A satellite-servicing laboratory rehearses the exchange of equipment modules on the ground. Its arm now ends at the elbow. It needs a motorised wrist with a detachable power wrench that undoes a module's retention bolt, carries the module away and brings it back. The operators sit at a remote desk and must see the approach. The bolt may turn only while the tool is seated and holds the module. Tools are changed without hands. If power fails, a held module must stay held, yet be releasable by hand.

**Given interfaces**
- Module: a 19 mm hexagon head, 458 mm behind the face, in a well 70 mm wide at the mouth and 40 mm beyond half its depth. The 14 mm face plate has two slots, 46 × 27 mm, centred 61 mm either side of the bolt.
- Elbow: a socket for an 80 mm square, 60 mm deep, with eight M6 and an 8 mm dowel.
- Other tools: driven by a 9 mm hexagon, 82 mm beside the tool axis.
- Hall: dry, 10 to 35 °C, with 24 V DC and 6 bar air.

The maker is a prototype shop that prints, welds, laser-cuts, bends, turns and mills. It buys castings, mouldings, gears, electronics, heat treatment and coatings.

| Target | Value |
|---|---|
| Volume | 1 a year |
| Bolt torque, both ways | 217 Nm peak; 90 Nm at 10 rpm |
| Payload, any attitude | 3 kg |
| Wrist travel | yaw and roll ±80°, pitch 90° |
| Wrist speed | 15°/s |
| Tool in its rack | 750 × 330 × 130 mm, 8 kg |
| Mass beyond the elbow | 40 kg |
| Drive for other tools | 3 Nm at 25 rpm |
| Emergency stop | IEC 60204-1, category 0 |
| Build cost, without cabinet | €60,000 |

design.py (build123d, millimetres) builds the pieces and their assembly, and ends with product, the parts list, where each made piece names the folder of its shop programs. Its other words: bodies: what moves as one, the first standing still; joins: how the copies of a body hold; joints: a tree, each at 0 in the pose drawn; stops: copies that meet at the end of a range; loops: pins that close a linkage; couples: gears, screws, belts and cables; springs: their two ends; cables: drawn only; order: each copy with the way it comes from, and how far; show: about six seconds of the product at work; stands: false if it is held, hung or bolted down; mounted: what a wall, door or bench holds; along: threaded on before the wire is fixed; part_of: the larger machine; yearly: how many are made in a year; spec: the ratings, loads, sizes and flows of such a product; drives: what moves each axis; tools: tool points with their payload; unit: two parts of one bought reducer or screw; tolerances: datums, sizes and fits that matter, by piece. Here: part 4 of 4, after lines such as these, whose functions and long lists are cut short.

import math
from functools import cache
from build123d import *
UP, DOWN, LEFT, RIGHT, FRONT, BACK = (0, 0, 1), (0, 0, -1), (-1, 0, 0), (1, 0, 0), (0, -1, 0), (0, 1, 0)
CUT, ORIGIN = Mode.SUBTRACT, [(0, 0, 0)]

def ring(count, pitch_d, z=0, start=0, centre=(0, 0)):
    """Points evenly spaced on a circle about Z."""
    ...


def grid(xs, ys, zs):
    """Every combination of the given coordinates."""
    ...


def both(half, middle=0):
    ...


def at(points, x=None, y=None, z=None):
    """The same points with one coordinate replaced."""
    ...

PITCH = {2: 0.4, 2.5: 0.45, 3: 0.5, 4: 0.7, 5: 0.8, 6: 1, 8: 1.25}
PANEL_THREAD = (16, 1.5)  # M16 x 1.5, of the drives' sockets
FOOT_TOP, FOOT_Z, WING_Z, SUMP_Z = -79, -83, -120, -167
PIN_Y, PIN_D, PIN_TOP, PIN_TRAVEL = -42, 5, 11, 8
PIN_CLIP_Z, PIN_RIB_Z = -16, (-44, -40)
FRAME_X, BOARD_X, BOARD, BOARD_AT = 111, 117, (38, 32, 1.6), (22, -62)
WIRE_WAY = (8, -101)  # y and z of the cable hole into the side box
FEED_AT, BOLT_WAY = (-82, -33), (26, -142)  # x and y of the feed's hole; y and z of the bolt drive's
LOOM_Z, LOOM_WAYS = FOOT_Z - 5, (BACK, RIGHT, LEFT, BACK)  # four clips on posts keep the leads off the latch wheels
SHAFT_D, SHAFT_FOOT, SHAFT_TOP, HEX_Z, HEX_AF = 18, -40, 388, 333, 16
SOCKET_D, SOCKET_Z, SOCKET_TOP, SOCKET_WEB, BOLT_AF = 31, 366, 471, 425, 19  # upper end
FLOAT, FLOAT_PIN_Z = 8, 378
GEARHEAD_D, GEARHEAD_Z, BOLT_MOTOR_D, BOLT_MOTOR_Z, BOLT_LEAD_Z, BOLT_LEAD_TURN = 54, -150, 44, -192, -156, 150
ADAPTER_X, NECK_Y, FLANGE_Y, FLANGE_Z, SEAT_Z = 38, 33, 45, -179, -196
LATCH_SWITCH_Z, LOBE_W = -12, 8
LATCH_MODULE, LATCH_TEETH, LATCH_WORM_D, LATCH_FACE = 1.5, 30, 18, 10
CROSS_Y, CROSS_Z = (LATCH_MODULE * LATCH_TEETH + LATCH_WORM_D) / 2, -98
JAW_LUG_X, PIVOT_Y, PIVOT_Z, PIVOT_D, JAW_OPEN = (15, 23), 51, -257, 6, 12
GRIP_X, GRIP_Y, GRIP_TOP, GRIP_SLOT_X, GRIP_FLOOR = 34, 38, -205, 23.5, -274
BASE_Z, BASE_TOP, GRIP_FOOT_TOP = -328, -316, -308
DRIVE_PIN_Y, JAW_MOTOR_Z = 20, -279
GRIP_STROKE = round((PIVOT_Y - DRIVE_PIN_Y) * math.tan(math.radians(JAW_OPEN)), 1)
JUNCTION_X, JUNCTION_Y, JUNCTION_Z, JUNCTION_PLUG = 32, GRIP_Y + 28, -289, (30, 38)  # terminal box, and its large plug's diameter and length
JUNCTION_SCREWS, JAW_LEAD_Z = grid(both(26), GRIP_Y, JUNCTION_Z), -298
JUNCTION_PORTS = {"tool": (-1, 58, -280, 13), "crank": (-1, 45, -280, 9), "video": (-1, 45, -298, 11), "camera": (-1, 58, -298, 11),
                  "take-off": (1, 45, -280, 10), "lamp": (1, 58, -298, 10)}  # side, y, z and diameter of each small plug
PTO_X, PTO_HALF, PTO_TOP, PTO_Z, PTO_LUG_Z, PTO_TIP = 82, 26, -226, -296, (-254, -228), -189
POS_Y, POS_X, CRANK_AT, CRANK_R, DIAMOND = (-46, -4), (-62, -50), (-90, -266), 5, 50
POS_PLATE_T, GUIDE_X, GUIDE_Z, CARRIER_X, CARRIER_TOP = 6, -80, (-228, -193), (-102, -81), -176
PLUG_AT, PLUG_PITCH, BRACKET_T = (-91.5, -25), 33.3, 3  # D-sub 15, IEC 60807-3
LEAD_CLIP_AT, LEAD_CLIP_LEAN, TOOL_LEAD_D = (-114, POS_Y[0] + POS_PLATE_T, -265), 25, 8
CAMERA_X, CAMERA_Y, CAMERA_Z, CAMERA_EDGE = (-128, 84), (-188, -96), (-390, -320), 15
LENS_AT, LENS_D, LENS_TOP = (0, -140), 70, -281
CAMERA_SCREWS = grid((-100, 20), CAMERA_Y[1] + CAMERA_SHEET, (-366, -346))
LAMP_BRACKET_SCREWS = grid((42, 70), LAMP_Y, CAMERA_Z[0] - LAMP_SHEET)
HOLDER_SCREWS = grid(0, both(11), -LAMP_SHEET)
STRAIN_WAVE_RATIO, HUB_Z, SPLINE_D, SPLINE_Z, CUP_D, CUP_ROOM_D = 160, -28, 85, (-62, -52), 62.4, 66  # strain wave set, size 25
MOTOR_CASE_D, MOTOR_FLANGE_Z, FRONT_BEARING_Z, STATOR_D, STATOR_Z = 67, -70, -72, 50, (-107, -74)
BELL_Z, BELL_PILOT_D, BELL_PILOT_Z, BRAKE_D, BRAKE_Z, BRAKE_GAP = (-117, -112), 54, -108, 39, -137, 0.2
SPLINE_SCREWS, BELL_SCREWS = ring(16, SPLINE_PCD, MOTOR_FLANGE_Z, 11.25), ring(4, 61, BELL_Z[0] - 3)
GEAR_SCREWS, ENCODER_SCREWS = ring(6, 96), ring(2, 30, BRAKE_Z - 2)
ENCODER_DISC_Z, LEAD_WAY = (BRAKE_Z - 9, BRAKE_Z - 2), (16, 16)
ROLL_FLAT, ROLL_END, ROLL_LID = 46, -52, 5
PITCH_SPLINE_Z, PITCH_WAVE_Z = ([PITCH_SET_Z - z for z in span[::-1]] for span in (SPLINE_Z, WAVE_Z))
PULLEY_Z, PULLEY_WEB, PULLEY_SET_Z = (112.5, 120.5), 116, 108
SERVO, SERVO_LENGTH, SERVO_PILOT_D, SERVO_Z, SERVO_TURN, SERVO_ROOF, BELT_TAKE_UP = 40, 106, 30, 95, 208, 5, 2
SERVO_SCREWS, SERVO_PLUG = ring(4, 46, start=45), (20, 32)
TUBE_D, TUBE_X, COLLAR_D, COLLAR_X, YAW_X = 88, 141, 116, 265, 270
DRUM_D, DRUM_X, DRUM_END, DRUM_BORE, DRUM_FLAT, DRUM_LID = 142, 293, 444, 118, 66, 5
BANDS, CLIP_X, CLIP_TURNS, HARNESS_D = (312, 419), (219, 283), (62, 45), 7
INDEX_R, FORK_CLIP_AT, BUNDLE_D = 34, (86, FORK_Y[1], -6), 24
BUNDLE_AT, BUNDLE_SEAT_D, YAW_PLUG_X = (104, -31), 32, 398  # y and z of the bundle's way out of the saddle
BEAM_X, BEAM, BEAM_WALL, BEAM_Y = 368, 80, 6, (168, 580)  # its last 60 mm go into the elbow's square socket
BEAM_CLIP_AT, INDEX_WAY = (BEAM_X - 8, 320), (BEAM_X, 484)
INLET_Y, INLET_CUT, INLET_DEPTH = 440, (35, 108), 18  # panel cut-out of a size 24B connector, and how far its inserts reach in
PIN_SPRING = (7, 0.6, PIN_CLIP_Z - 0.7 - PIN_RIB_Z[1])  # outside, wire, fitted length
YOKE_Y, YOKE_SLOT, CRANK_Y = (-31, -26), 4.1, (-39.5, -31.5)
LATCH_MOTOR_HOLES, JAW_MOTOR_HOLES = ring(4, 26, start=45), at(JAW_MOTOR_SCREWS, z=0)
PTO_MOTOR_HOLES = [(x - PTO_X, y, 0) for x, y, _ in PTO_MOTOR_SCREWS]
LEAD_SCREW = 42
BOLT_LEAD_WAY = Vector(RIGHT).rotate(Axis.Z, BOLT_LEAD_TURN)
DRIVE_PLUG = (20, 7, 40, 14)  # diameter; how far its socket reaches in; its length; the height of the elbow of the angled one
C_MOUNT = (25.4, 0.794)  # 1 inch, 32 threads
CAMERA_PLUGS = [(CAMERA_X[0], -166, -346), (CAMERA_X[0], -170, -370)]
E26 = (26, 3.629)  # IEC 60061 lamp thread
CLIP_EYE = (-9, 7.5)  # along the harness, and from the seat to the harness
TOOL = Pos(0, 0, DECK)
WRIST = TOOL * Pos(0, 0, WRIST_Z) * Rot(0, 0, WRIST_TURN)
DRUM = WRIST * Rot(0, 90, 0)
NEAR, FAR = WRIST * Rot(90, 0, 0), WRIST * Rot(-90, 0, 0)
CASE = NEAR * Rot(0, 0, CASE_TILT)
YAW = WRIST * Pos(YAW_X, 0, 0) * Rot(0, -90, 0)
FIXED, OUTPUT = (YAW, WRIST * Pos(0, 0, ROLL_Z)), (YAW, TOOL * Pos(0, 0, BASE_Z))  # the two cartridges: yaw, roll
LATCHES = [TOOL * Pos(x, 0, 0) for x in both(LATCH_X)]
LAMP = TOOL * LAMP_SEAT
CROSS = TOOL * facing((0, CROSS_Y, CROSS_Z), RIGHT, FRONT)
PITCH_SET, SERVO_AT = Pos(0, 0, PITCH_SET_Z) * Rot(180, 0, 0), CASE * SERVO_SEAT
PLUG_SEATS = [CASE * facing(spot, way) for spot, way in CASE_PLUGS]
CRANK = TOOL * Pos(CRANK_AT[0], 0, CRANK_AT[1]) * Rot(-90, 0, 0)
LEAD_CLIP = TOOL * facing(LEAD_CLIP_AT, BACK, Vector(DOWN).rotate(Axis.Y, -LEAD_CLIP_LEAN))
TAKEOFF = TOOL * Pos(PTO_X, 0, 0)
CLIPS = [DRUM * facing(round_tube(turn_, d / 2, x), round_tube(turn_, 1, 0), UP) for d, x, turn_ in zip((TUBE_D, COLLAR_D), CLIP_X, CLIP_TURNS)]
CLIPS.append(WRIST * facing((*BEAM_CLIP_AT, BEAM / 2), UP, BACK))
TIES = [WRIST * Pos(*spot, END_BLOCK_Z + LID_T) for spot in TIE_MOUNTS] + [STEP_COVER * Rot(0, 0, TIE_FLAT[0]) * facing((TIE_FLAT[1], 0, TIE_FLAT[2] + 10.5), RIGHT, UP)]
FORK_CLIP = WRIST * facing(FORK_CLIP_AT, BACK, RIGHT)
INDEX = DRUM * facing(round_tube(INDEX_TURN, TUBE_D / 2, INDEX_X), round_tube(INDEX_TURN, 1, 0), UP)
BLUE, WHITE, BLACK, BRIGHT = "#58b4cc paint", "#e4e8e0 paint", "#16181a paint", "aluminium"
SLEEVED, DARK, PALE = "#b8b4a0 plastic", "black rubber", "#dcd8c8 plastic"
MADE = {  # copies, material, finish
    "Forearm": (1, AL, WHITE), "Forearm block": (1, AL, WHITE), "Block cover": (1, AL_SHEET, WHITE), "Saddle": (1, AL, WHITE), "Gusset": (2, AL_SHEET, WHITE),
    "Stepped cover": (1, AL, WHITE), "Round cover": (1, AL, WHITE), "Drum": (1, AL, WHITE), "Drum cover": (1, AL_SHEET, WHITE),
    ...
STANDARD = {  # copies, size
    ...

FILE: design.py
    "Block cover screw": (4, "ISO7380 M3x6"), "Earth screw": (3, "ISO7380 M3x6"), "Lug screw": (2, "ISO7380 M3x4"), "Lead clip screw": (1, "ISO7380 M4x6"),
}


def threads(male, d, spots, way, length, pitch=None):
    return [{"male": male, "d": d, "pitch": pitch or PITCH[d], "from": list(p), "to": list(Vector(p) + Vector(way) * length)} for p in spots]


def unit(count, name, material, finish, grams, *own):
    return count, {"bought": name, "material": material, "finish": finish, "grams": grams, **({"threads": sum(own, [])} if own else {})}


WAVE = "strain wave reducer component set, size 25, 160:1, high-torque type: 87 Nm, peak 229 Nm"
FRAMELESS = "frameless brushless motor 50 x 25, 24 V, 0.85 Nm at 4.3 A, peak 2.2 Nm"
ROLLER_NAME = "sealed crossed roller bearing 25 x 80 x 12 with mounting and dowel holes"
THRUST_NAME, SEAL_NAME, WASHER_NAME = "thrust ball bearing F8-16M, 8 x 16 x 5, 3 kN", "rotary shaft seal 10 x 16 x 4", "large washer ISO 7093 M4"
NUTRUNNER = "nutrunner gear motor 54 mm, brushless, 500:1 planetary, 1/2 inch square, 24 V 230 W, 108 Nm at 12 rpm, 217 Nm for 5 s, with driver, encoder and torque sensor"
PITCH_MOTOR = "servo motor 40 mm, 24 V 100 W, 0.32 Nm at 6 A, with 0.32 Nm brake, absolute multi-turn encoder and keyed plug"
JAW_MOTOR = "flat gear motor 34 mm with floating M8 lead screw and thrust collar, 24 V 12 W, 0.5 Nm at 160 rpm, with limit switches"
PTO_MOTOR = "planetary gear motor 36 mm, 24 V 25 W, 4 Nm at 30 rpm, with encoder"
CRANK_MOTOR = "flat gear motor 26 mm, 24 V 1 W, 0.1 Nm at 10 rpm, with absolute encoder on its output"
LATCH_MOTOR = "planetary gear motor 32 mm, 24 V 29 W, 1 Nm at 150 rpm"
HYBRID = "keyed hybrid plug M17 on its panel socket, 3 poles of 14 A and 8 of 3.6 A"
CAMERA, LENS, BULB = "solid-state video camera, 24 V 6 W, C mount", "auto-iris lens, C mount", "reflector lamp R63, E26, 24 V 25 W"
BRAKE, ENCODER = "permanent-magnet brake 39 mm, shut without current, 24 V 8 W, 1 Nm", "absolute multi-turn kit encoder 24 mm, 5 V"
UNITS = {
    "Yaw bush": unit(1, "wrapped plain bush 70 x 75 x 20", "steel", "bronze", 85),
    "Drum band": unit(2, "band clamp 142 x 3", "stainless steel", "black plastic", 8),
    "Harness clip": unit(3, "cable clip 7 mm", "PA6", "black plastic", 2), "Loom clip": unit(4, "cable clip 7 mm", "PA6", "black plastic", 2),
    "Fork clip": unit(1, "cable clip 24 mm", "PA6", "black plastic", 5), "Lead clip": unit(1, "cable clip 8 mm", "PA6", "black plastic", 2),
    "Tie mount": unit(2, "self-adhesive tie mount 19 x 19", "PA6", "black plastic", 1), "Small tie mount": unit(1, "self-adhesive tie mount 13 x 13", "PA6", "white plastic", 0.4),
    "Index switch": unit(1, "magnetoresistive switch, 3 mT, in a case 32 x 26 x 24, 24 V", "aluminium", WHITE, 35),
    "Terminal box": unit(1, "terminal box 64 x 36 x 28 with seven keyed plugs, 2 poles of 23 A and 35 of 5 A", "aluminium", BLACK, 140),
    "Inlet connector": unit(1, "modular bulkhead connector, size 24B: 3 poles of 40 A, 12 of 10 A, 75 of 4 A, coaxial contact and earth", "aluminium", "#7c8078 paint", 280),
    "Yaw plug": unit(1, HYBRID, "brass", "chrome", 50, threads(True, PANEL_THREAD[0], ORIGIN, DOWN, DRIVE_PLUG[1], PANEL_THREAD[1])),
    "Roll plug": unit(1, HYBRID + ", with swivel elbow", "brass", "chrome", 60, threads(True, PANEL_THREAD[0], ORIGIN, DOWN, DRIVE_PLUG[1], PANEL_THREAD[1])),
    "Output bearing outer": unit(2, ROLLER_NAME, "steel", "steel", 240), "Output bearing inner": unit(2, ROLLER_NAME, "steel", "steel", 150),
    "Flexspline": unit(2, WAVE, "steel", "steel", 85), "Circular spline": unit(2, WAVE, "steel", "steel", 180), "Wave generator": unit(2, WAVE, "steel", "steel", 155),
    "Pitch flexspline": unit(1, WAVE, "steel", "steel", 85), "Pitch spline": unit(1, WAVE, "steel", "steel", 180), "Pitch wave generator": unit(1, WAVE, "steel", "steel", 155),
    "Shaft seal": unit(2, SEAL_NAME, "rubber NBR", DARK, 1), "Pitch seal": unit(1, SEAL_NAME, "rubber NBR", DARK, 1),
    "Rotor washer": unit(4, WASHER_NAME, "steel", "zinc steel", 0.8), "Pulley washer": unit(1, WASHER_NAME, "steel", "zinc steel", 0.8),
    "Stator": unit(2, FRAMELESS, "steel", "copper", 180), "Rotor": unit(2, FRAMELESS, "steel", "steel", 70),
    "Brake": unit(2, BRAKE, "steel", "zinc steel", 170, threads(False, 2.5, at(ENCODER_SCREWS, z=BRAKE_Z), UP, 6)), "Brake disc": unit(2, BRAKE, "steel", "steel", 28),
    "Encoder": unit(2, ENCODER, "PC", "black plastic", 8), "Encoder disc": unit(2, ENCODER, "aluminium", BRIGHT, 2),
    "Trunnion bearing outer": unit(2, "sealed ball bearing 6809-2RS, 45 x 58 x 7", "steel", "steel", 26),
    "Trunnion bearing inner": unit(2, "sealed ball bearing 6809-2RS, 45 x 58 x 7", "steel", "steel", 14),
    "Pitch pulley": unit(1, "toothed pulley HTD 3M, 60 teeth, bore 8 with flat", "aluminium", BRIGHT, 32), "Pitch belt": unit(1, "toothed belt HTD 345-3M-6", "rubber CR", DARK, 5),
    "Motor pulley": unit(1, "flanged toothed pulley HTD 3M, 20 teeth, bore 8", "aluminium", BRIGHT, 9, threads(False, 3, [(8, 0, PULLEY_SET_Z)], LEFT, 4)),
    "Pitch motor": unit(1, PITCH_MOTOR, "steel", "black paint", 640, threads(False, 4, SERVO_SCREWS, DOWN, 9)), "Pitch motor shaft": unit(1, PITCH_MOTOR, "steel", "steel", 15),
    "Standoff": unit(3, "hexagon standoff M3 x 50, male and female", "brass", "brass", 10, threads(True, 3, ORIGIN, DOWN, 5), threads(False, 3, [(0, 0, 50)], DOWN, 8)),
    "Lead bush": unit(2, "silicone sleeve 4.4 x 6.5 x 9", "silicone", DARK, 0.2), "Forearm grommet": unit(1, "grommet 7 x 12 x 6", "rubber", DARK, 1),
    "Bolt lead grommet": unit(1, "grommet 5.5 x 9 x 3", "rubber", DARK, 0.4), "Tool grommet": unit(1, "grommet 4.5 x 9 x 3", "rubber", DARK, 0.4),
    "Switch grommet": unit(3, "grommet 2.5 x 5 x 4", "rubber", DARK, 0.2), "Bundle bush": unit(1, "split cable bush 24 x 32 x 16", "rubber", DARK, 7),
    "Wire bush": unit(1, "split cable bush 10 x 12 x 15", "rubber", DARK, 0.8),
    "Blanking plug": unit(2, "blanking plug 20 mm", "LDPE", "white plastic", 2),
    "Jaw motor": unit(1, JAW_MOTOR, "steel", "steel", 150, threads(False, 3, JAW_MOTOR_HOLES, DOWN, 8)),
    "Lead screw": unit(1, JAW_MOTOR, "steel", "steel", 21, threads(True, 8, [(0, 0, 12)], UP, LEAD_SCREW - 12)),
    "Thrust bearing inner": unit(1, THRUST_NAME, "steel", "steel", 2), "Thrust bearing outer": unit(1, THRUST_NAME, "steel", "steel", 2),
    "Take-off motor": unit(1, PTO_MOTOR, "steel", WHITE, 400, threads(False, 3, PTO_MOTOR_HOLES, DOWN, 8)), "Take-off motor shaft": unit(1, PTO_MOTOR, "steel", "steel", 7),
    "Crank motor": unit(1, CRANK_MOTOR, "brass", "brass", 30), "Crank motor shaft": unit(1, CRANK_MOTOR, "steel", "steel", 1),
    "Tool plug": unit(1, "blind-mate D-sub 15 plug with two guide pins, floating 0.8 on its bushes, contacts of 7.5 A", "steel", "zinc steel", 15),
    "Tool socket": unit(1, "blind-mate D-sub 15 socket with guide plate, low-force crimp contacts of 0.6 N and 7.5 A", "steel", "zinc steel", 13),
    "Camera": unit(1, CAMERA, "aluminium", BLACK, 850, threads(False, C_MOUNT[0], [(*LENS_AT, CAMERA_Z[1] - 1.5)], DOWN, 8.5, C_MOUNT[1]),
                   threads(False, 5, at(CAMERA_SCREWS, y=CAMERA_Y[1]), FRONT, 10), threads(False, 4, at(LAMP_BRACKET_SCREWS, z=CAMERA_Z[0]), UP, 9),
                   threads(False, 10, CAMERA_PLUGS, RIGHT, 8, 0.75)),
    "Camera lid": unit(1, CAMERA, "aluminium", "#a4aca4 paint", 50), "Camera end": unit(1, CAMERA, "aluminium", "#8a6a4c paint", 60),
    "Camera plug": unit(2, "screw-locking cable plug M10", "brass", "chrome", 12, threads(True, 10, ORIGIN, DOWN, 6, 0.75)),
    "Lens": unit(1, LENS, "glass", "black plastic", 170, threads(True, C_MOUNT[0], ORIGIN, DOWN, 6, C_MOUNT[1])), "Lens ring": unit(1, LENS, "aluminium", "#b4c8cc paint", 70),
    "Lamp holder": unit(1, "porcelain lamp holder E26", "porcelain", "white plastic", 90, threads(False, E26[0], [(0, 0, 49)], DOWN, 22, E26[1]),
                        threads(False, 4, at(HOLDER_SCREWS, z=0), UP, 9)),
    "Lamp base": unit(1, BULB, "brass", "brass", 10, threads(True, E26[0], [(0, 0, 27)], UP, 26, E26[1])), "Lamp": unit(1, BULB, "glass", "#fff0d8 plastic", 35),
    "Bolt drive": unit(1, NUTRUNNER, "steel", "steel", 1050), "Bolt spindle": unit(1, NUTRUNNER, "steel", "blackened steel", 95),
    "Release limiter": unit(1, "preset torque limiter 16 x 28, 1.2 Nm both ways, hexagons 7 and 13", "steel", "steel", 25),
    "Latch switch": unit(2, "sealed flush inductive switch M8 x 22, range 2 mm, 24 V PNP, normally open", "stainless steel", "stainless steel", 7, threads(True, 8, ORIGIN, UP, 22, 1)),
    "Switch nut": unit(2, "thin lock nut M8 x 1", "stainless steel", "stainless steel", 2, threads(False, 8, ORIGIN, UP, 3, 1)),
    "Seat switch": unit(1, "sealed flat inductive switch 20 x 8 x 6, range 2.5 mm, 24 V PNP, normally open", "PBT", "black plastic", 3),
    "Tip bush": unit(1, "wrapped bronze bush 18 x 20 x 15", "bronze", "bronze", 7),
    "Socket pin": unit(1, "stainless slotted spring pin ISO 8752 4 x 30", "stainless steel", "stainless steel", 2),  # 4.5 across as sold, drawn as fitted
    "Bolt drive dowel": unit(2, "hardened stainless slotted spring pin ISO 8752 6 x 12", "stainless steel", "stainless steel", 1.6),
    "Stem bush": unit(4, "flanged bronze bush 10 x 14 x 12", "bronze", "bronze", 8),
    "Cross shaft bush": unit(2, "flanged bronze bush 8 x 12 x 12", "bronze", "bronze", 7),
    "Latch motor": unit(1, LATCH_MOTOR, "steel", "steel", 230, threads(False, 3, LATCH_MOTOR_HOLES, DOWN, 8)), "Latch motor shaft": unit(1, LATCH_MOTOR, "steel", "steel", 5),
}
COPIES = {name: row[0] for table in (MADE, STANDARD, UNITS) for name, row in table.items()}


def all_of(*names):
    """Every copy of these pieces; a name with a number stands for itself."""
    return [c for n in names for c in ([f"{n}-{k + 1}" for k in range(COPIES[n])] if n in COPIES else [n])]


def half_of(k, *names):
    """The first (0) or second (1) half of the copies: yaw or roll cartridge, left or right latch."""
    return [c for n in names for c in all_of(n)[k * COPIES[n] // 2:(k + 1) * COPIES[n] // 2]]


def point(frame, *p):
    return [round(v, 4) for v in (frame * Pos(*p)).position]


def heading(frame, way):
    return [round(v, 6) for v in (frame * Pos(*way)).position - frame.position]


def put(copies, frame=TOOL, way=UP, travel=60):
    return {"put": all_of(copies) if isinstance(copies, str) else copies, "from": heading(frame, way), "travel": travel}


def group(name, first, steps):
    return {"group": name, "steps": [{"put": [first]}, *steps]}


CARTRIDGE_FIXED = ("Gear housing", "Output bearing outer", "Circular spline", "Motor housing", "Shaft seal", "Stator", "Rotor bearing outer", "End bell", "Lead bush", "Brake", "Encoder",
                   "Output bearing screw", "Spline screw", "Brake screw", "Encoder screw")
CARTRIDGE_OUTPUT = ("Output bearing inner", "Output hub", "Flexspline", "Flexspline screw", "Output screw", "Output dowel")
CARTRIDGE_ROTOR = ("Rotor shaft", "Rotor", "Wave generator", "Rotor bearing inner", "Brake disc", "Encoder disc", "Rotor washer", "Rotor screw")


def cartridge(k, name):
    one, f = lambda *names: half_of(k, *names), FIXED[k]
    bearing = lambda n: [f"Rotor bearing inner-{2 * k + n}", f"Rotor bearing outer-{2 * k + n}"]
    clamp = lambda n, way: [put([f"{piece}-{2 * k + n}"], f, way, 20) for piece in ("Rotor washer", "Rotor screw")]
    return [
        group(f"{name} rotor", one("Rotor shaft")[0], [put(one("Rotor"), f, DOWN), put(bearing(1), f, UP, 30), put(bearing(2), f, DOWN, 50)]),
        group(f"{name} motor", one("Motor housing")[0], [put(one("Stator"), f, DOWN, 30), put([f"@{name} rotor"], f, DOWN, 80), put(one("Shaft seal"), f, UP, 20),
                                                        put(one("Wave generator"), f, UP, 20), *clamp(1, UP)]),
        group(f"{name} cartridge", one("Gear housing")[0], [
            put(one("Output bearing outer", "Output bearing inner"), f, UP, 20), put(one("Output bearing screw"), f, UP, 30), put(one("Output hub"), f, DOWN, 70), put(one("Output dowel"), f, UP, 30),
            put(one("Flexspline"), f, DOWN, 50), put(one("Flexspline screw"), f, DOWN), put(one("Circular spline"), f, DOWN, 25), put([f"@{name} motor"], f, DOWN, 30),
            put(one("Spline screw"), f, DOWN), put(one("End bell"), f, DOWN, 50), put(one("Lead bush"), f, DOWN, 20),
            put(one("Brake", "Brake disc"), f, DOWN, 40), put(one("Brake screw"), f, DOWN, 40),
            put(one("Encoder", "Encoder disc"), f, DOWN, 20), put(one("Encoder screw"), f, DOWN, 20), *clamp(2, DOWN)]),
    ]


def cartridge_joins(k):
    one = lambda name: half_of(k, name)[0]
    shaft = one("Rotor shaft")
    return [[one("Stator"), one("Motor housing"), "glue"], [one("Rotor"), shaft, "glue"], *[[one(name), one("Motor housing"), "press"] for name in ("Shaft seal", "Rotor bearing outer")],
            *[[ring_, shaft, "press"] for ring_ in half_of(k, "Rotor bearing inner")], *[[pin, one("Output hub"), "press"] for pin in half_of(k, "Output dowel")]]


def pressed(names, *into):
    """Each copy is pressed into one piece, or the copies in turn into several."""
    copies, hosts = all_of(names), all_of(*into)
    return [[c, hosts[k % len(hosts)], "press"] for k, c in enumerate(copies)]


wrist_order = [
    *cartridge(0, "yaw"), *cartridge(1, "roll"),
    {"put": ["Drum-1"]}, put("Drum band-1", DRUM, DOWN, 30), put("Drum band-2", DRUM, UP, 40), put(["@yaw cartridge"], DRUM, UP, 200),
    put("Wrist tube", DRUM, DOWN, 40), put("Yaw drive screw", DRUM, UP, 180), put("Saddle dowel", WRIST, BACK, 20), put("Saddle", WRIST, BACK), put("Saddle screw", WRIST, BACK, 100),
    put("Yaw plug", WRIST, BACK, 100), put("Bundle bush", WRIST, LEFT, 20),
    put("Drum cover", DRUM, UP, 20), put("Drum cover screw", DRUM, UP, 20), put("Gusset-1", WRIST, UP, 20), put(half_of(0, "Gusset screw"), WRIST, UP, 20),
    put("Gusset-2", WRIST, DOWN, 20), put(half_of(1, "Gusset screw"), WRIST, DOWN, 20), put("Forearm block", WRIST, BACK, 20), put("Forearm block screw", WRIST, BACK, 110),
    put("Forearm", WRIST, BACK, 80), put(half_of(0, "Forearm screw"), WRIST, UP, 40), put(half_of(1, "Forearm screw"), WRIST, DOWN, 40),
    put("Stepped cover", WRIST, LEFT, 20), put("Stepped cover screw", WRIST, LEFT), put("Round cover", WRIST, LEFT, 20), put("Round cover screw", WRIST, LEFT),
    put("Block cover", WRIST, UP, 10), put(all_of("Block cover screw", "Earth screw"), WRIST, UP, 20), put(all_of("Tie mount-1", "Small tie mount"), WRIST, UP, 10), put("Tie mount-2", TIES[2], UP, 5),
    *[put(f"{name}-{k + 1}", frame, UP, 20) for k, frame in enumerate(CLIPS) for name in ("Harness clip", "Clip screw")],
    put("Index switch", INDEX, UP, 20), put("Index switch screw", INDEX, UP, 40), put("Inlet connector", WRIST, DOWN, 30), put("Inlet screw", WRIST, DOWN, 40), put("Forearm grommet", WRIST, UP, 20),
    put("Yaw bush", WRIST, LEFT, 30), group("torque shaft", "Torque shaft-1", [put("Index magnet", INDEX, UP, 10)]), put(["@torque shaft"], WRIST, LEFT, 140), put(half_of(0, "Output screw"), WRIST, LEFT, 160), put("Fork dowel", WRIST, LEFT, 20),
    put("Fork", WRIST, LEFT, 20), put("Fork screw", WRIST, LEFT, 50), put("Fork clip", FORK_CLIP, UP, 20), put("Fork clip screw", FORK_CLIP, UP, 20),
    group("roll drive", "Roll body-1", [put(["@roll cartridge"], WRIST, UP, 100), put("Roll drive screw", WRIST, UP), put("Roll cover", WRIST, DOWN, 10), put("Roll cover screw", WRIST, DOWN, 20),
                                        put("Roll plug", WRIST, DOWN, 20)]),
    put(["@roll drive"], WRIST, UP, 130), put(half_of(1, "Trunnion dowel"), FAR, UP, 40), put(half_of(0, "Trunnion dowel"), NEAR, UP, 40),
    put("Trunnion-2", FAR, UP, 40), put(["Trunnion bearing inner-2", "Trunnion bearing outer-2"], FAR, UP, 20), put("Trunnion screw", FAR, UP, 40),
    put("Trunnion cap", FAR, UP, 20), put("Arm screw", FAR, UP, 30),
    put("Trunnion-1", NEAR, UP, 40), put(["Trunnion bearing inner-1", "Trunnion bearing outer-1"], NEAR, UP, 20), put("Plate dowel", NEAR, UP, 20),
    group("pitch plate", "Pitch plate-1", [put(all_of("Pitch motor", "Pitch motor shaft"), CASE, DOWN, 70), put("Pitch motor screw", CASE, UP, 30),
                                           put("Motor pulley", CASE, UP, 20), put("Pulley set screw", SERVO_AT, RIGHT, 20)]),
    put(["@pitch plate"], NEAR, UP, 130), put("Pitch flexspline", NEAR, UP, 50), put("Pitch flexspline screw", NEAR, UP, 80), put("Pitch spline", NEAR, UP, 20),
    group("pitch shaft", "Pitch shaft-1", [put("Pitch wave generator", CASE, DOWN, 40), put("Wave generator clip", CASE, LEFT, 20),
                                           put(all_of("Pilot bearing inner", "Pilot bearing outer"), CASE, DOWN, 10), put(all_of("Cap bearing inner", "Cap bearing outer"), CASE, UP, 20)]),
    put(["@pitch shaft"], NEAR, UP, 50), put("Pitch cap", NEAR, UP, 20), put("Pitch spline screw", NEAR, UP), put("Pitch seal", NEAR, UP, 10),
    put("Pitch pulley", NEAR, UP, 10), put("Pulley washer", NEAR, UP, 10), put("Pulley screw", NEAR, UP, 20), {"put": ["Pitch belt-1"], "in_place": "wound"}, put("Standoff", CASE, UP, 20),
    put("Pitch cover", CASE, UP), put("Pitch cover screw", CASE, UP, 20), *[put(f"Blanking plug-{k + 1}", frame, UP, 10) for k, frame in enumerate(PLUG_SEATS)],
]

gripper_order = [
    put("Gripper base", travel=20), put(half_of(1, "Output screw"), travel=40), put("Gripper dowel", travel=20),
    group("gripper", "Gripper body-1", [put(all_of("Thrust bearing inner", "Thrust bearing outer"), way=DOWN), put(all_of("Jaw motor", "Lead screw"), way=DOWN, travel=90),
                                        put("Jaw motor screw", travel=90), put("Seat dowel", travel=20), put("Positioner dowel", way=LEFT, travel=20),
                                        put("Terminal box", way=BACK, travel=20), put("Terminal box screw", way=BACK, travel=50)]),
    put(["@gripper"], travel=20), put("Gripper screw", travel=130),
    group("crosshead", "Crosshead-1", [put("Drive pin", way=RIGHT, travel=50)]), put(["@crosshead"], travel=70),
    group("spindle", "Take-off spindle-1", [put(all_of("Spindle bearing inner", "Spindle bearing outer"), way=DOWN, travel=30)]),
    group("take-off", "Take-off housing-1", [put(all_of("Take-off motor", "Take-off motor shaft"), way=DOWN), put("Take-off motor screw", travel=50), put(["@spindle"], travel=40),
                                             put("Spindle set screw", way=BACK, travel=30), put("Take-off ring", travel=40), put("Ring screw", travel=40),
                                             put("Lug screw-1", way=FRONT, travel=20), put("Lug screw-2", travel=20)]),
    put(["@take-off"], way=RIGHT, travel=20), put("Take-off screw", way=LEFT, travel=90),
    put("Gripper seat", travel=20), put("Seat screw", travel=20), put("Guide pin", travel=20),
    group("crank", "Positioner crank-1", [put("Crank pin", way=BACK, travel=20)]),
    group("carrier", "Plug carrier-1", [put("Guide rod"), put("Tool plug", travel=20), put("Plug screw", travel=20)]),
    group("guide", "Positioner guide-1", [put("Guide dowel", way=RIGHT, travel=20), put(["@carrier"], travel=90)]),
    group("positioner", "Positioner frame-1", [put(all_of("Crank motor", "Crank motor shaft"), way=FRONT, travel=20), put("Crank motor screw", way=FRONT, travel=30),
                                               put(["@crank"], way=BACK, travel=20), put("Crank set screw", way=DOWN, travel=40),
                                               put(["@guide"], way=LEFT, travel=30), put("Guide screw", way=RIGHT, travel=40),
                                               put("Lead clip", way=BACK, travel=20), put("Lead clip screw", way=BACK, travel=30)]),
    put(["@positioner"], way=LEFT, travel=20), put("Positioner screw", way=LEFT, travel=50),
    group("camera", "Camera-1", [put("Camera lid", travel=10), put("Camera end", way=RIGHT, travel=10), put("Camera bracket", way=BACK, travel=20), put("Camera screw", way=BACK, travel=30),
                                 put("Lamp bracket", way=DOWN, travel=20), put(half_of(0, "Lamp screw"), way=DOWN, travel=20), put("Lamp holder", LAMP, UP),
                                 put(half_of(1, "Lamp screw"), LAMP, DOWN, 20), put(all_of("Lamp base", "Lamp"), LAMP, UP, 40), put(all_of("Lens", "Lens ring"), travel=20),
                                 put("Camera plug", way=LEFT, travel=20)]),
    put(["@camera"], way=FRONT), put("Camera bracket screw", travel=20),
]


def latch_order(k):
    one = lambda name: half_of(k, name)
    return [group(f"stem {k + 1}", one("Latch stem")[0], [put(one("Latch vane"), travel=70), put([f"Stem pin-{k + 1}"], way=BACK, travel=30)]),
            group(f"latch base {k + 1}", one("Latch base")[0], [put([f"Stem bush-{k + 1}"], travel=20)])]


tool_order = [
    *latch_order(0), *latch_order(1),
    {"group": "bolt drive", "steps": [{"put": all_of("Bolt drive", "Bolt spindle")}, put("Square coupling", travel=30)]},
    group("tool socket", "Connector bracket-1", [put("Tool socket", way=DOWN, travel=30), put("Tool socket screw", way=DOWN, travel=30)]),
    group("upper half", "Middle housing-1", [
        put(half_of(1, "Stem bush"), way=DOWN, travel=30), put("Cross shaft bush-1", way=RIGHT, travel=20), put("Cross shaft bush-2", way=LEFT, travel=20),
        put("Switch grommet", travel=10), put("Cross block dowel", travel=20), put("Cross block", travel=20), put("Cross block screw", way=DOWN),
        put(["@stem 1"], travel=120), put(["@stem 2"], travel=120), put(["@latch base 1"], travel=50), put(["@latch base 2"], travel=50), put("Latch base screw", travel=40),
        put("Latch head", travel=20), put("Head pin", way=FRONT, travel=40), put("Stop screw", way=FRONT, travel=20),
        put("Latch wheel", way=DOWN, travel=30), put(half_of(1, "Stem pin"), way=FRONT),
        put("Bolt drive dowel", way=DOWN, travel=20), put(["@bolt drive"], way=DOWN, travel=90), put("Bolt drive screw", way=DOWN, travel=110),
        put("Latch worm", way=BACK, travel=40), put("Cross shaft", way=RIGHT, travel=200), put("Worm pin", way=BACK, travel=30),
        put("Latch switch-1", way=RIGHT, travel=20), put("Latch switch-2", way=LEFT, travel=20),
        put("Switch nut-1", way=RIGHT, travel=20), put("Switch nut-2", way=LEFT, travel=20), put("End piece-1", way=RIGHT, travel=20), put("End piece-2", way=LEFT, travel=20),
        put(half_of(0, "End screw"), way=RIGHT, travel=50), put(half_of(1, "End screw"), way=LEFT, travel=50),
        put("Loom clip", way=DOWN, travel=30), put("Loom clip screw", way=DOWN, travel=30)]),
    group("shaft", "Long shaft-1", [put(all_of("Root bearing inner", "Root bearing outer"), way=DOWN, travel=40), put("Shaft collar", way=DOWN, travel=30)]),
    group("nose", "Nose-1", [put("Tip bush", travel=20)]),
    group("latch drive", "Side frame-1", [put(all_of("Latch motor", "Latch motor shaft"), way=RIGHT, travel=20), put("Latch motor screw", way=LEFT, travel=20),
                                          put("Motor coupling", way=LEFT, travel=20), put("Coupling set screw", way=FRONT, travel=40),
                                          put("Interlock board", way=RIGHT, travel=20), put("Board screw", way=RIGHT, travel=20)]),
    group("front cover", "Front cover-1", [put("Pin spring", way=BACK, travel=20), put("Contact pin", travel=60), put("Pin clip", way=BACK, travel=20),
                                           put("Seat switch", way=BACK, travel=20), put("Seat switch screw", way=BACK, travel=20)]),
    group("tool", "Lower housing-1", [
        put("Label plate", way=FRONT, travel=10), put("Tool grommet", way=DOWN, travel=10), put("Bolt lead grommet", way=LEFT, travel=10), put("Adapter dowel", way=DOWN, travel=20),
        put("Adapter", way=DOWN, travel=20), put("Adapter screw", travel=100), put("Connector bracket dowel", way=LEFT, travel=20), put(["@upper half"], travel=120),
        put("Release limiter", way=LEFT, travel=30), put("Limiter screw", way=LEFT, travel=40),
        put("Foot dowel", travel=20), put("Foot screw", travel=20), put(["@shaft"], travel=50), put(["@nose"], travel=410), put("Nose screw", travel=20),
        put("Socket spring", travel=10), put("Socket", travel=70), put("Socket pin", way=RIGHT, travel=40),
        put(["@latch drive"], way=RIGHT, travel=30), put("Side frame screw", way=RIGHT, travel=80), put("Wire bush", way=RIGHT, travel=80), put("Side box", way=RIGHT, travel=80),
        put(half_of(0, "Side box screw"), way=DOWN, travel=10), put(half_of(1, "Side box screw"), way=BACK, travel=10),
        put(["@front cover"], way=FRONT, travel=30), put("Short cover screw", way=FRONT, travel=40), put(["@tool socket"], way=LEFT, travel=40),
        put("Connector bracket screw", way=LEFT, travel=40), put("Side cover", way=LEFT, travel=40), put("Side cover screw", way=LEFT, travel=40)]),
    # In the shop the jaws are fitted first, and the tool goes in between them while they are open; here they follow it, shut
    put(["@tool"], travel=40), put("Jaw-1", way=FRONT, travel=50), put("Jaw-2", way=BACK, travel=50), put("Jaw pin", way=RIGHT, travel=80),
]


def hinge(name, on, moves, frame, spot, axis=UP, **more):
    return {"name": name, "type": "hinge", "on": on, "moves": moves, "at": point(frame, *spot), "axis": heading(frame, axis), **more}


def slide(name, on, moves, spot, span, **more):
    return {"name": name, "type": "slide", "on": on, "moves": moves, "at": point(TOOL, *spot), "axis": list(UP), "range": span, **more}


def cable(d, finish, start, end, *legs):
    """legs: (body, frame, points); start and end: its direction there, in the first and the last frame."""
    spots = [(body, (frame * Pos(*p)).position) for body, frame, points in legs for p in points]
    runs = [b - a for (_, a), (_, b) in zip(spots, spots[1:])]
    ways = [Vector(heading(legs[0][1], start)), *[run.normalized() for run in runs[1:]], Vector(heading(legs[-1][1], end))]
    for _ in range(12):  # it springs into an even curve
        for k, (a, b) in enumerate(zip(runs, runs[1:])):
            ways[k + 1] = ((a.normalized() * 3 - ways[k]) / a.length + (b.normalized() * 3 - ways[k + 2]) / b.length).normalized()
    return {"d": d, "finish": finish, "through": [[body, [round(v, 2) for v in p], [round(v, 3) for v in way]] for (body, p), way in zip(spots, ways)]}


def beside(points, x=0, y=0, z=0):
    return [(p[0] + x, p[1] + y, p[2] + z) for p in points]


def abreast(points, up, side, above=UP):
    """A lead's own way in a bundle that follows the points: so far above them, and so far to their right."""
    spots = [Vector(p) for p in points]
    ways = [(b - a).normalized() for a, b in zip(spots[:1] + spots, spots[1:] + spots[-1:])]
    rights = [way.cross(Vector(above)).normalized() for way in ways]
    return [tuple(p + right * side + right.cross(way) * up) for p, way, right in zip(spots, ways, rights)]


LOOM_EYE_Z = LOOM_Z - CLIP_EYE[1] - HARNESS_D / 2
LOOM = at([(-60, -36, 0), (-47, -36, 0), (0, -34, 0), (47, -36, 0), (60, -36, 0), (80, -30.5, 0), (90, -19, 0), (90, -9, 0)], z=LOOM_EYE_Z) + [(94, 4, -100), (104, *WIRE_WAY), (113, *WIRE_WAY)]
BOARD_TOP = BOARD_X + BOARD[2] + 7
BOARD_PLUGS = {"J1": (-6, -11), "J2": (-13, -2.5), "J3": (-4, -2.5), "J4": (5, -2.5), "J5": (12.5, -11)}  # feed, seat, left and right latch, latch motor


def to_board(plug, *lead_in):
    y, z = BOARD_AT[0] + BOARD_PLUGS[plug][0], BOARD_AT[1] + BOARD_PLUGS[plug][1]
    return [*lead_in, (BOARD_TOP, y, z)]


def from_box(port):
    side, y, z, _ = JUNCTION_PORTS[port]
    return side * (JUNCTION_X + 12), y, z


LEAD_CLIP_EYE = [tuple((TOOL.inverse() * LEAD_CLIP * Pos(p)).position) for p in grid((-4, -15), 0, CLIP_EYE[1] + TOOL_LEAD_D / 2)]
TOOL_LEAD = [from_box("tool"), (-80, 43, -286), (-98, 7, -299), (-106, -24, -282), *LEAD_CLIP_EYE, (-129, -29, -225), (-121, -26, -206), *grid((-104, -95), PLUG_AT[1], CARRIER_TOP - 22)]
TOOL_STRANDS = [(4, 0, 2), (3.5, -1.8, -1.3), (3.5, 1.8, -1.3)]  # diameter and place in the bundle: the signal lead, and the bolt drive's two cores


def tool_strand(up, side):
    """The tool's lead has no common sheath, so that each strand bends by itself as the plug rises and falls."""
    way = abreast(TOOL_LEAD, up, side, BACK)
    return ("gripper", TOOL, way[:6]), ("plug carrier", TOOL, way[6:])


INLET_BACK = INLET_DEPTH - BEAM / 2
FORK_EYE = (FORK_CLIP_AT[1] + CLIP_EYE[1] + BUNDLE_D / 2, FORK_CLIP_AT[2])
BUNDLE = [(BEAM_X, 290, 12), (BEAM_X + 2, 250, 7), (BEAM_X + 6, 200, -2), (373, 152, -12), (356, 118, -24), (320, *BUNDLE_AT), (304, *BUNDLE_AT), (270, 103, -40), (249, 101, -66), (227, 99, -90), (193, 95, -96),
          (160, 91, -80), (138, 88, -49), (117, 87, -18), (83, *FORK_EYE), (70, *FORK_EYE)]


def round_yaw(x, y, up, side, r):
    """A cable from its contacts in the inlet connector, round a bend of radius r, through forearm and saddle, and in a slack loop to the clip on the fork."""
    way = abreast(BUNDLE, up, side)
    rise = [(BEAM_X + x, INLET_Y + y - r * (1 - math.cos(t)), INLET_BACK + r * math.sin(t)) for t in (0, math.pi / 4, math.pi / 2)]
    return ("forearm", WRIST, [*rise, (BEAM_X + x, rise[-1][1] - r, rise[-1][2]), *way[:7]]), ("fork", WRIST, way[7:])


def cartridge_leads():
    """Diameter, first points and place on the socket's back of the leads of motor, brake and encoder, in the cartridge's frame."""
    x, y = LEAD_WAY
    return [(4, [(x, y, STATOR_Z[0]), (x, y, BELL_SCREWS[0][2]), (x, y, BRAKE_Z)], (2, 2)), (2.5, [(7, 15.5, BRAKE_Z), (7.5, 16, BRAKE_Z - 8)], (-3, 1.5)), (3, [(7, 6, BRAKE_Z - 13)], (-1.5, -3))]

# The cabinet with supplies and drivers stands apart and plugs into the inlet connector under the forearm. No mains reaches the arm; the connector's earth bonds its frame, and two short wires bond the painted covers.
# Rails: 24 V 40 A for drives and brakes, through two contactors in series that the stop button opens; 24 V 3 A for sensors, camera and lamp; 5 V 1 A for encoders.
# So the stop button itself takes the current off every motor and every brake coil: the brakes shut, whatever the drivers do, and jaws and latches lock themselves.
# Each outlet has a fuse of its own, rated for its wire. Five cables run unspliced from the inlet connector:
#   yaw cable, 9 mm        3 x 1 + 2 x 0.25 + 6 x 0.14 mm2    servo driver 1 (4.3 A, 7 A peak; fuse 8 A), its brake output (0.5 A) and encoder input     to the plug on the drum
#   roll cable, 9 mm       the same                           servo driver 2, likewise                                                                   to the plug on the roll cover
#   pitch cable, 9 mm      the same                           servo driver 3 (5.1 A, 8.2 A peak; fuse 8 A), its brake output and encoder input           to the plug on the motor
#   index lead, 7 mm       3 x 0.34 mm2 in a sleeve           input 1 (0.5 A)                                                                            along the outside, to the index switch
#   gripper cable, 14 mm   2 x 2.5 + 31 x 0.25 mm2 + coax     to the terminal box, which hands on:
#     jaw, take-off, crank motors   4, 6 and 6 cores          H-bridges 4 to 6 (2 A each), inputs 2 to 5
#     camera with lens, lamp        coax, 2 and 2 cores       video input, 24 V outputs 1 and 2 (0.5 A, 1.5 A)
#     bolt drive                    2 x 2.5 mm2, 2 bus cores  its relay (9.5 A, 14 A peak; fuse 15 A) and CAN bus; two D-sub contacts a pole; its own driver stops at the set torque
#     latch motor                   2 cores                   H-bridge 7 (1.2 A, limited to 1.8 A at the stops), through J1 and J5 of the interlock board, plugs of 3 A
#     seat and latch switches       5 cores, and the screen   24 V output 3 (0.5 A) and the board's fuse of 0.1 A; inputs 6 to 8; J2 to J4
#     interlock                     1 core                    the board closes the return of the bolt relay's coil only when the tool is seated and both latches are shut
# Bolt drive, latch motor, switches and interlock reach the tool's plug as three loose strands: two cores of 2.5 mm2 and a signal lead of ten.
# The inlet so uses 2 of its 3 poles of 40 A, 9 of its 12 of 10 A, 58 of its 75 of 4 A, and the coaxial contact.
# In the tool the leads are clipped to the upper half before it is lowered; their plugs pass the side box's hole ahead of its split bush, and the D-sub's contacts are pushed in last.
# Between two bodies a lead hangs free, with slack for the joint's whole range; its points there are listed with the nearer body
CABLES = [
    cable(HARNESS_D, SLEEVED, UP, (0, 0.707, -0.707), ("forearm", WRIST, [
        (*INDEX_WAY, INLET_BACK), (*INDEX_WAY, BEAM / 2 - 10), (*INDEX_WAY, BEAM / 2 + 4), (366, 473, 86), (354, 396, 64), (360, 320, 51), (360, 302, 51), (372, 266, 51), (418, 240, 42), (442, 200, 26), (457, 70, 22), (478, -30, 34),
        (450, -63, 44), (414, -59, 49), (368, -55.5, 53), (320, -56, 56), (294, -53, 53), (279, -49, 49), (268, -48.6, 48.6), (238, -31, 49), (216, -25.8, 48.6), (203, -25.8, 48.6),
        (180, -27, 44), (166, -49, 16), (184, -56, -5), (194, -44, -25.6)])),
    cable(2, PALE, LEFT, RIGHT, ("forearm", WRIST, [(347, 221, 62.6), (319, 211, 63.9), (312, 211, 63.9), (305, 211, 63.9), (296, 190, 64), (284, 168, 56), (282, 150, 58), (300, 132, 68), (317, 116, 67.1)])),
    cable(2, PALE, LEFT, RIGHT, ("forearm", WRIST, [(318, 103, 67.1), (301, 91, 67), (297, 79, 50), (286, 75.8, 39.5), (280, 75.8, 39.5), (274, 75.8, 39.5), (258, 70, 44), (247, 76, 43), (264, 83, 35)])),
    cable(9, DARK, UP, FRONT, ("forearm", WRIST, [(BEAM_X + 10, INLET_Y + 28, INLET_BACK), (BEAM_X + 17, INLET_Y - 8, 20), (BEAM_X + 22, 390, 22), (BEAM_X + 22, 300, 20), (BEAM_X + 19, 160, 11), (YAW_PLUG_X, DRUM_FLAT + DRIVE_PLUG[2], 0)])),
    *[cable(d, DARK, DOWN, BACK, ("forearm", YAW, points), ("forearm", WRIST, [*bends, (YAW_PLUG_X + u, DRUM_FLAT - DRIVE_PLUG[1], v)]))
      for (d, points, (u, v)), bends in zip(cartridge_leads(), ([(420, 22, 12), (415, 38, 5)], [(428, 27, 3), (412, 41, 0)], [(434, 16, 1), (430, 34, -4), (407, 43, -4)]))],
    cable(9, DARK, UP, RIGHT, *round_yaw(-12, 2, -5.8, 4.7, 30), ("fork", WRIST, [(36, 93, -19)]),
          ("roll housing", WRIST, [(-8, 98, -50), (-54, 78, -66), (-56, 32, -70), (LEAD_WAY[0] - DRIVE_PLUG[2], LEAD_WAY[1], ROLL_END - ROLL_LID - DRIVE_PLUG[3])])),
    *[cable(d, DARK, DOWN, DOWN, ("roll housing", FIXED[1], points), ("roll housing", WRIST, [(LEAD_WAY[0] + u, LEAD_WAY[1] + v, ROLL_END - ROLL_LID + DRIVE_PLUG[1])])) for d, points, (u, v) in cartridge_leads()],
    cable(9, PALE, UP, UP, *round_yaw(12, 2, -5.8, -4.7, 30), ("fork", WRIST, [(42, 81, -30), (18, 90, -78), (-24, 96, -98), (-53, 73, -96)]),
          ("fork", SERVO_AT, [(0, 0, SERVO_Z - SERVO_LENGTH - SERVO_PLUG[1])])),
    cable(14, DARK, UP, FRONT, *round_yaw(0, -30, 4.9, 0, 45), ("fork", WRIST, [(20, 104, 2)]), ("roll housing", WRIST, [(-44, 146, 18), (-92, 178, 72)]),
          ("gripper", TOOL, [(-26, 186, -312), (-6, 152, -290), (0, JUNCTION_Y + JUNCTION_PLUG[1], JUNCTION_Z)])),
    cable(3, DARK, FRONT, FRONT, ("gripper", TOOL, [(0, GRIP_Y, JAW_LEAD_Z), (0, 17, JAW_LEAD_Z)])),
    cable(4, DARK, RIGHT, UP, ("gripper", TOOL, [from_box("take-off"), (63, 44, -286), (87, 32, -305), (104, 4, -312), (90, -21, -318), (67, -18, -324), (60, 2, -330), (73, 21, -335), (98, 14, -333),
                                                (101, -9, -329), (82, -42, -350), (78, -20, -370), (PTO_X, 0, -350)])),
    *[cable(d, "#4a4640 plastic", LEFT, RIGHT, *tool_strand(up, side)) for d, up, side in TOOL_STRANDS],
    cable(3, DARK, LEFT, RIGHT, ("gripper", TOOL, [from_box("crank"), (-76, 31, -281), (-118, -6, -284), (-128, -42, -274), (-116, -58, -266), (-103, -58, -266)])),
    *[cable(5, DARK, LEFT, RIGHT, ("gripper", TOOL, [(x - 22, y, z), *beside([(-179, -148, -346), (-181, -110, -340), (-159, -70, -337), (-115, -45, -339), (-82, -14, -331), (-72, 22, -310)], y=4 * k, z=-9 * k),
                                                    (-64 - 6 * k, 41 + 10 * k, -300), from_box(port)][::-1]))
      for k, ((x, y, z), port) in enumerate(zip(CAMERA_PLUGS, ("video", "camera")))],
    cable(3, PALE, (0.47, -0.88, 0), DOWN, ("gripper", TOOL, [(18.3, -174.4, -289), (31, -183, -290), (52, -167, -296), (64, -141, -301), (66, -130, -320)])),
    *[cable(3, finish, RIGHT, LEFT, ("gripper", LAMP, beside([(21.5, 0, 10), (36, 10, 16), (36, 36, 34)], z=up)),
            ("gripper", TOOL, beside([(124, -88, -356), (84, -56, -352), (56, -22, -326), (60, 24, -306), (61, 48, -299), from_box("lamp")], z=up))) for finish, up in ((DARK, -2), (PALE, 2))],
    cable(5, PALE, UP, -BOLT_LEAD_WAY, ("tool", TOOL, [(PLUG_AT[0], PLUG_AT[1] + 6, SUMP_Z + 11), (-94, -8, -136), (-91, 16, -137), (-72, *BOLT_WAY), (-63, *BOLT_WAY),
                                                      *ring(1, BOLT_MOTOR_D + 24, BOLT_LEAD_Z, BOLT_LEAD_TURN)])),
    cable(4, PALE, UP, LEFT, ("tool", TOOL, [(PLUG_AT[0], PLUG_AT[1] - 4, SUMP_Z + 11), (*FEED_AT, -124), (*FEED_AT, -115), (-77, -34, -105),
                                            *to_board("J1", *beside(LOOM, z=-1.5), (145, 4, -110), (166, 7, -92), (148, 14, -73))])),
    cable(1.6, DARK, DOWN, LEFT, ("tool", TOOL, [(-14, -39, -65), (-14, -42, -77), (-14, -42, -87), (-6, -36, -95), *to_board("J2", *abreast(LOOM, 1.8, 1)[3:], (126, 3, -93), (138, 5, -74))])),
    cable(1.6, DARK, LEFT, LEFT, ("tool", TOOL, [(-96, 0, LATCH_SWITCH_Z), (-106, 0, -22), (-99, 0, -41), (-94, 2, -54), (-92, 4, -75), (-92, 4, -88), (-91, -2, -97), (-90, -10, -99), (-90, -19, -99), (-80, -30, -96),
                                               *to_board("J3", *abreast(LOOM, 1.8, -1), (130, 11, -96), (140, 19, -70))])),
    cable(1.6, DARK, RIGHT, LEFT, ("tool", TOOL, [(96, 0, LATCH_SWITCH_Z), (106, 0, -22), (99, 0, -41), (94, 2, -54), (92, 4, -75), (92, 4, -87), (92, 10, -96), (99, 11.6, -101), (112, 11.6, -100),
                                                *to_board("J4", (124, 12, -88), (136, 24, -74))])),
    cable(3, DARK, UP, LEFT, ("tool", TOOL, to_board("J5", (160, CROSS_Y, CROSS_Z + 17), (150, 33, -68)))),
]

product = {
    "name": "Lightweight on its servicer wrist",
    "yearly": 1,
    "pieces": {
        **{name: {"folder": name.lower().replace("-", "").replace(" ", "_"), "material": material, "finish": finish} for name, (_, material, finish) in MADE.items()},
        **{name: {"bought": size} for name, (_, size) in STANDARD.items()},
        **{name: words for name, (_, words) in UNITS.items()},
    },
    "bodies": {
        "forearm": ["Forearm-1"],
        "yaw rotor": half_of(0, *CARTRIDGE_ROTOR),
        "fork": half_of(0, *CARTRIDGE_OUTPUT) + all_of(
            "Torque shaft", "Fork", "Fork screw", "Fork dowel", "Trunnion bearing outer", "Trunnion cap", "Pitch plate", "Arm screw", "Plate dowel", "Index magnet",
            "Fork clip", "Fork clip screw", "Pitch spline", "Pitch spline screw", "Pitch cap", "Cap bearing outer", "Pitch seal", "Pitch motor", "Pitch motor screw", "Pitch belt",
            "Standoff", "Pitch cover", "Pitch cover screw", "Blanking plug"),
        "pitch shaft": all_of("Pitch shaft", "Pitch wave generator", "Wave generator clip", "Pilot bearing inner", "Cap bearing inner", "Pitch pulley", "Pulley washer", "Pulley screw"),
        "pitch rotor": all_of("Pitch motor shaft", "Motor pulley", "Pulley set screw"),
        "roll housing": half_of(1, *CARTRIDGE_FIXED) + all_of(
            "Roll body", "Roll cover", "Roll cover screw", "Roll drive screw", "Trunnion", "Trunnion bearing inner", "Pitch flexspline", "Pitch flexspline screw", "Pilot bearing outer",
            "Trunnion screw", "Trunnion dowel", "Roll plug"),
        "roll rotor": half_of(1, *CARTRIDGE_ROTOR),
        "gripper": half_of(1, *CARTRIDGE_OUTPUT) + all_of(
            "Gripper base", "Gripper body", "Gripper screw", "Gripper dowel", "Gripper seat", "Seat screw", "Guide pin", "Jaw motor", "Jaw motor screw", "Jaw pin", "Terminal box", "Terminal box screw",
            "Take-off housing", "Take-off screw", "Take-off motor", "Take-off motor screw", "Spindle bearing outer", "Take-off ring", "Ring screw", "Positioner frame",
            "Positioner screw", "Positioner guide", "Guide screw", "Crank motor", "Crank motor screw", "Camera bracket", "Camera bracket screw", "Camera", "Camera lid",
            "Camera end", "Camera screw", "Camera plug", "Lens", "Lens ring", "Lamp bracket", "Lamp screw", "Lamp holder", "Lamp base", "Lamp",
            "Seat dowel", "Positioner dowel", "Guide dowel", "Thrust bearing outer", "Lug screw", "Lead clip", "Lead clip screw"),
        "lead screw": all_of("Lead screw", "Thrust bearing inner"),
        "crosshead": all_of("Crosshead", "Drive pin"),
        "front jaw": ["Jaw-1"],
        "rear jaw": ["Jaw-2"],
        "take-off spindle": all_of("Take-off spindle", "Take-off motor shaft", "Spindle set screw", "Spindle bearing inner"),
        "crank": all_of("Positioner crank", "Crank motor shaft", "Crank set screw", "Crank pin"),
        "plug carrier": all_of("Plug carrier", "Guide rod", "Tool plug", "Plug screw"),
        "tool": all_of(
            "Lower housing", "Label plate", "Adapter", "Adapter screw", "Adapter dowel", "Bolt drive", "Bolt drive screw", "Bolt drive dowel", "Middle housing", "Loom clip", "Loom clip screw",
            "Foot screw", "Foot dowel", "Connector bracket dowel", "Cross block", "Cross block screw", "Cross block dowel", "End piece", "End screw", "Latch switch", "Root bearing outer",
            "Nose", "Nose screw", "Tip bush", "Latch base", "Latch base screw", "Stem bush", "Stop screw", "Cross shaft bush", "Latch motor", "Latch motor screw", "Side frame",
            "Side frame screw", "Interlock board", "Board screw", "Side box", "Side box screw", "Front cover", "Short cover screw", "Pin spring",
            "Tool grommet", "Switch grommet", "Bolt lead grommet", "Wire bush", "Switch nut", "Side cover", "Side cover screw", "Seat switch", "Seat switch screw", "Connector bracket", "Connector bracket screw", "Tool socket", "Tool socket screw"),
        "bolt shaft": all_of("Long shaft", "Bolt spindle", "Square coupling", "Root bearing inner", "Shaft collar", "Socket spring"),
        "socket": all_of("Socket", "Socket pin"),
        "contact pin": all_of("Contact pin", "Pin clip"),
        "cross shaft": all_of("Cross shaft", "Latch worm", "Worm pin", "Motor coupling", "Coupling set screw", "Latch motor shaft", "Release limiter", "Limiter screw"),
        **{f"{side} latch": half_of(k, "Latch stem", "Latch head", "Head pin", "Latch vane", "Latch wheel") + all_of("Stem pin")[k::2] for k, side in enumerate(("left", "right"))},
    },
    "joins": [
        *cartridge_joins(0), *cartridge_joins(1),
        *[[band, "Drum-1", "clamp"] for band in all_of("Drum band")],
        ["Label plate-1", "Lower housing-1", "glue"], ["Index magnet-1", "Torque shaft-1", "glue"],
        ["Tie mount-1", "Block cover-1", "glue"], ["Small tie mount-1", "Block cover-1", "glue"], ["Tie mount-2", "Stepped cover-1", "glue"],
        ["Wave generator clip-1", "Pitch shaft-1", "snap"], ["Pin clip-1", "Contact pin-1", "snap"],
        *pressed("Yaw bush", "Wrist tube"), *pressed("Fork dowel", "Torque shaft"), *pressed("Trunnion bearing inner", "Trunnion"), *pressed("Pilot bearing inner", "Pitch shaft"),
        *pressed("Trunnion dowel", "Roll body"), *pressed("Cap bearing inner", "Pitch shaft"), *pressed("Plate dowel", "Fork"), *pressed("Saddle dowel", "Drum"),
        *pressed("Pitch seal", "Pitch cap"), *pressed("Bundle bush", "Saddle"), *[[plug, "Pitch cover-1", "snap"] for plug in all_of("Blanking plug")],
        *pressed("Seat dowel", "Gripper body"), *pressed("Positioner dowel", "Gripper body"), *pressed("Guide dowel", "Positioner guide"),
        *pressed("Connector bracket dowel", "Lower housing"), *pressed("Bolt drive dowel", "Middle housing"), *pressed("Shaft collar", "Long shaft"),
        *pressed("Gripper dowel", "Gripper base"), *pressed("Guide pin", "Gripper seat"), *pressed("Drive pin", "Crosshead"), *pressed("Jaw pin", "Gripper body"),
        *pressed("Spindle bearing inner", "Take-off spindle"), *pressed("Crank pin", "Positioner crank"), *pressed("Guide rod", "Plug carrier"),
        *pressed("Adapter dowel", "Lower housing"), *pressed("Foot dowel", "Lower housing"), *pressed("Cross block dowel", "Middle housing"),
        *pressed("Root bearing inner", "Long shaft"), *pressed("Tip bush", "Nose"), *pressed("Socket pin", "Socket"),
        *pressed("Stem bush", "Latch base", "Middle housing", "Middle housing"), *pressed("Cross shaft bush", "Middle housing"),
        *pressed("Head pin", "Latch stem"), *pressed("Stem pin", "Latch stem"), *pressed("Worm pin", "Cross shaft"),
    ],
    "joints": [
        hinge("yaw", "forearm", "fork", WRIST, (YAW_X, 0, 0), RIGHT, range=[-90, 90]),
        hinge("yaw rotor", "forearm", "yaw rotor", WRIST, (YAW_X - STATOR_Z[1], 0, 0), RIGHT),
        # The camera can meet the pitch case, so the controller refuses a pitch over 45 unless the roll is 35 or more.
        # Lamp and camera can meet the wrist tube, its clip and the index switch, so it refuses a pitch under 5 unless the roll is 5 or less. Each range is listed alone
        hinge("pitch", "fork", "roll housing", WRIST, (0, 0, 0), FRONT, range=[-15, 100]),
        hinge("pitch shaft", "fork", "pitch shaft", CASE, (0, 0, PITCH_SPLINE_Z[1])),
        hinge("pitch rotor", "fork", "pitch rotor", SERVO_AT, (0, 0, SERVO_Z)),
        hinge("roll", "roll housing", "gripper", TOOL, (0, 0, BASE_Z), range=[-90, 90]),
        hinge("roll rotor", "roll housing", "roll rotor", TOOL, (0, 0, BASE_Z + STATOR_Z[1])),
        slide("grip", "gripper", "crosshead", (0, 0, PIVOT_Z), [0, GRIP_STROKE]),
        hinge("lead screw", "gripper", "lead screw", TOOL, (0, 0, JAW_MOTOR_Z)),
        hinge("front jaw", "gripper", "front jaw", TOOL, (0, -PIVOT_Y, PIVOT_Z), RIGHT),
        hinge("rear jaw", "gripper", "rear jaw", TOOL, (0, PIVOT_Y, PIVOT_Z), LEFT),
        hinge("take-off", "gripper", "take-off spindle", TAKEOFF, (0, 0, PTO_TOP)),
        hinge("connector", "gripper", "crank", CRANK, (0, 0, CRANK_Y[0]), range=[0, 180]),
        slide("plug", "gripper", "plug carrier", (*PLUG_AT, CARRIER_TOP), [-2 * CRANK_R, 0]),
        slide("tool change", "gripper", "tool", (0, 0, SEAT_Z), [0, 40], comes_out=True, after={"grip": GRIP_STROKE, "connector": 180}, holds_by="hand"),
        hinge("bolt", "tool", "bolt shaft", TOOL, (0, 0, 0)),
        slide("socket float", "bolt shaft", "socket", (0, 0, SOCKET_Z), [-FLOAT, 0]),
        slide("contact pin", "tool", "contact pin", (0, PIN_Y, 0), [-PIN_TRAVEL, 0]),
        hinge("latch", "tool", "right latch", LATCHES[1], (0, 0, 0), range=[0, 90]),
        hinge("cross shaft", "tool", "cross shaft", CROSS, (0, 0, 0)),
        hinge("left latch", "tool", "left latch", LATCHES[0], (0, 0, 0)),
    ],
    "stops": [
        {"joint": "latch", "at": 0, "between": ["Latch vane-2", "Stop screw-2"]}, {"joint": "latch", "at": 90, "between": ["Latch vane-2", "Stop screw-2"]},
        {"joint": "socket float", "at": 0, "between": ["Socket pin-1", "Long shaft-1"]}, {"joint": "socket float", "at": -FLOAT, "between": ["Socket pin-1", "Long shaft-1"]},
        {"joint": "contact pin", "at": 0, "between": ["Pin clip-1", "Front cover-1"]}, {"joint": "contact pin", "at": -PIN_TRAVEL, "between": ["Contact pin-1", "Front cover-1"]},
        {"joint": "tool change", "at": 0, "between": ["Adapter-1", "Gripper seat-1"]},
    ],
    "loops": [
        *[{"type": "slot", "between": [jaw_, "crosshead"], "at": point(TOOL, 0, y, PIVOT_Z), "axis": list(RIGHT), "along": list(BACK)}
          for jaw_, y in zip(("front jaw", "rear jaw"), both(DRIVE_PIN_Y))],
        {"type": "slot", "between": ["plug carrier", "crank"], "at": point(CRANK, 0, -CRANK_R, sum(YOKE_Y) / 2), "axis": list(BACK), "along": list(RIGHT)},
    ],
    "couples": [
        *[{"follows": f"{axis} rotor", "drive": axis, "ratio": -STRAIN_WAVE_RATIO, "between": half_of(k, "Wave generator", "Flexspline"), "unit": True} for k, axis in enumerate(("yaw", "roll"))],
        {"follows": "pitch shaft", "drive": "pitch", "ratio": -STRAIN_WAVE_RATIO, "between": all_of("Pitch wave generator", "Pitch flexspline"), "unit": True},
        {"follows": "pitch rotor", "drive": "pitch shaft", "between": all_of("Motor pulley", "Pitch pulley"), "belt": "Pitch belt-1"},
        {"follows": "lead screw", "drive": "grip", "ratio": -360 / PITCH[8], "between": ["Lead screw-1", "Crosshead-1"]},
        {"follows": "cross shaft", "drive": "latch", "ratio": LATCH_TEETH, "between": ["Latch worm-2", "Latch wheel-2"]},
        {"follows": "left latch", "drive": "cross shaft", "ratio": 1 / LATCH_TEETH, "between": ["Latch wheel-1", "Latch worm-1"]},
    ],
    "springs": [
        {"copy": "Socket spring-1", "from": ["bolt shaft", point(TOOL, 0, 0, SHAFT_TOP)], "to": ["socket", point(TOOL, 0, 0, SOCKET_WEB)]},
        {"copy": "Pin spring-1", "from": ["tool", point(TOOL, 0, PIN_Y, PIN_RIB_Z[1])], "to": ["contact pin", point(TOOL, 0, PIN_Y, PIN_RIB_Z[1] + PIN_SPRING[2])]},
    ],
    "drives": [
        # Held level, tool and payload ask about 65 Nm of yaw and of pitch. At 70 % in the strain wave set and 95 % in the belt their motors give 95 and 102 Nm; the set's 87 Nm is the limit
        *[{"joint": axis, "by": half_of(k, "Stator", "Rotor"), "rated": 87, "peak": 140, "speed": 20, "brake": True} for k, axis in enumerate(("yaw", "roll"))],
        {"joint": "pitch", "by": all_of("Pitch motor", "Pitch motor shaft"), "rated": 87, "peak": 140, "speed": 20, "brake": True},
        {"joint": "grip", "by": all_of("Jaw motor", "Lead screw"), "rated": 400, "peak": 600, "speed": 3.3},
        {"joint": "take-off", "by": all_of("Take-off motor", "Take-off motor shaft"), "rated": 4, "peak": 6, "speed": 180},
        {"joint": "connector", "by": all_of("Crank motor", "Crank motor shaft"), "rated": 0.1, "peak": 0.18, "speed": 60},
        # The bolt drive turns at 12 rpm under its rated torque and at 30 rpm at most when it runs free; its sensor measures the torque, which the long shaft hands on whole
        {"joint": "bolt", "by": all_of("Bolt drive", "Bolt spindle"), "rated": 108, "peak": 217, "speed": 72},
        # Both latches together: 4 Nm ask 0.7 Nm of the motor, and 1 Nm with dry worms
        {"joint": "latch", "by": all_of("Latch motor", "Latch motor shaft"), "rated": 4, "peak": 8, "speed": 30},
    ],
    "tools": [{"on": "Socket-1", "at": point(TOOL, 0, 0, SOCKET_TOP), "payload_kg": 3}],
    "cables": CABLES,
    "order": wrist_order + gripper_order + tool_order,
    "show": [
        {"move": {"pitch": 20, "yaw": -25}, "seconds": 0.75},
        {"move": {"roll": 45}, "seconds": 0.75},
        {"move": {"socket float": -FLOAT, "contact pin": -PIN_TRAVEL}, "seconds": 0.5},
        {"move": {"latch": 90}, "seconds": 1},
        {"move": {"bolt": 720, "socket float": 0}, "seconds": 1.5, "steady": True},
        {"move": {"roll": 0, "latch": 0, "contact pin": 0}, "seconds": 0.75},
        {"move": {"pitch": 0, "yaw": 0}, "seconds": 0.75},
        {"move": {"connector": 180, "grip": GRIP_STROKE, "take-off": 360}, "seconds": 1},
        {"move": {"connector": 0, "grip": 0}, "seconds": 1},
    ],
    "stands": False,
    "mounted": ["Forearm-1"],
    "part_of": "servicer arm",
    "tolerances": {"together": [["Lower housing", "Connector bracket"]]},
    "spec": {
        "grams": 32000,
        "volts": 24,
        "loads": [{"joint": "bolt", "newton_metres": 217}],
    },
}
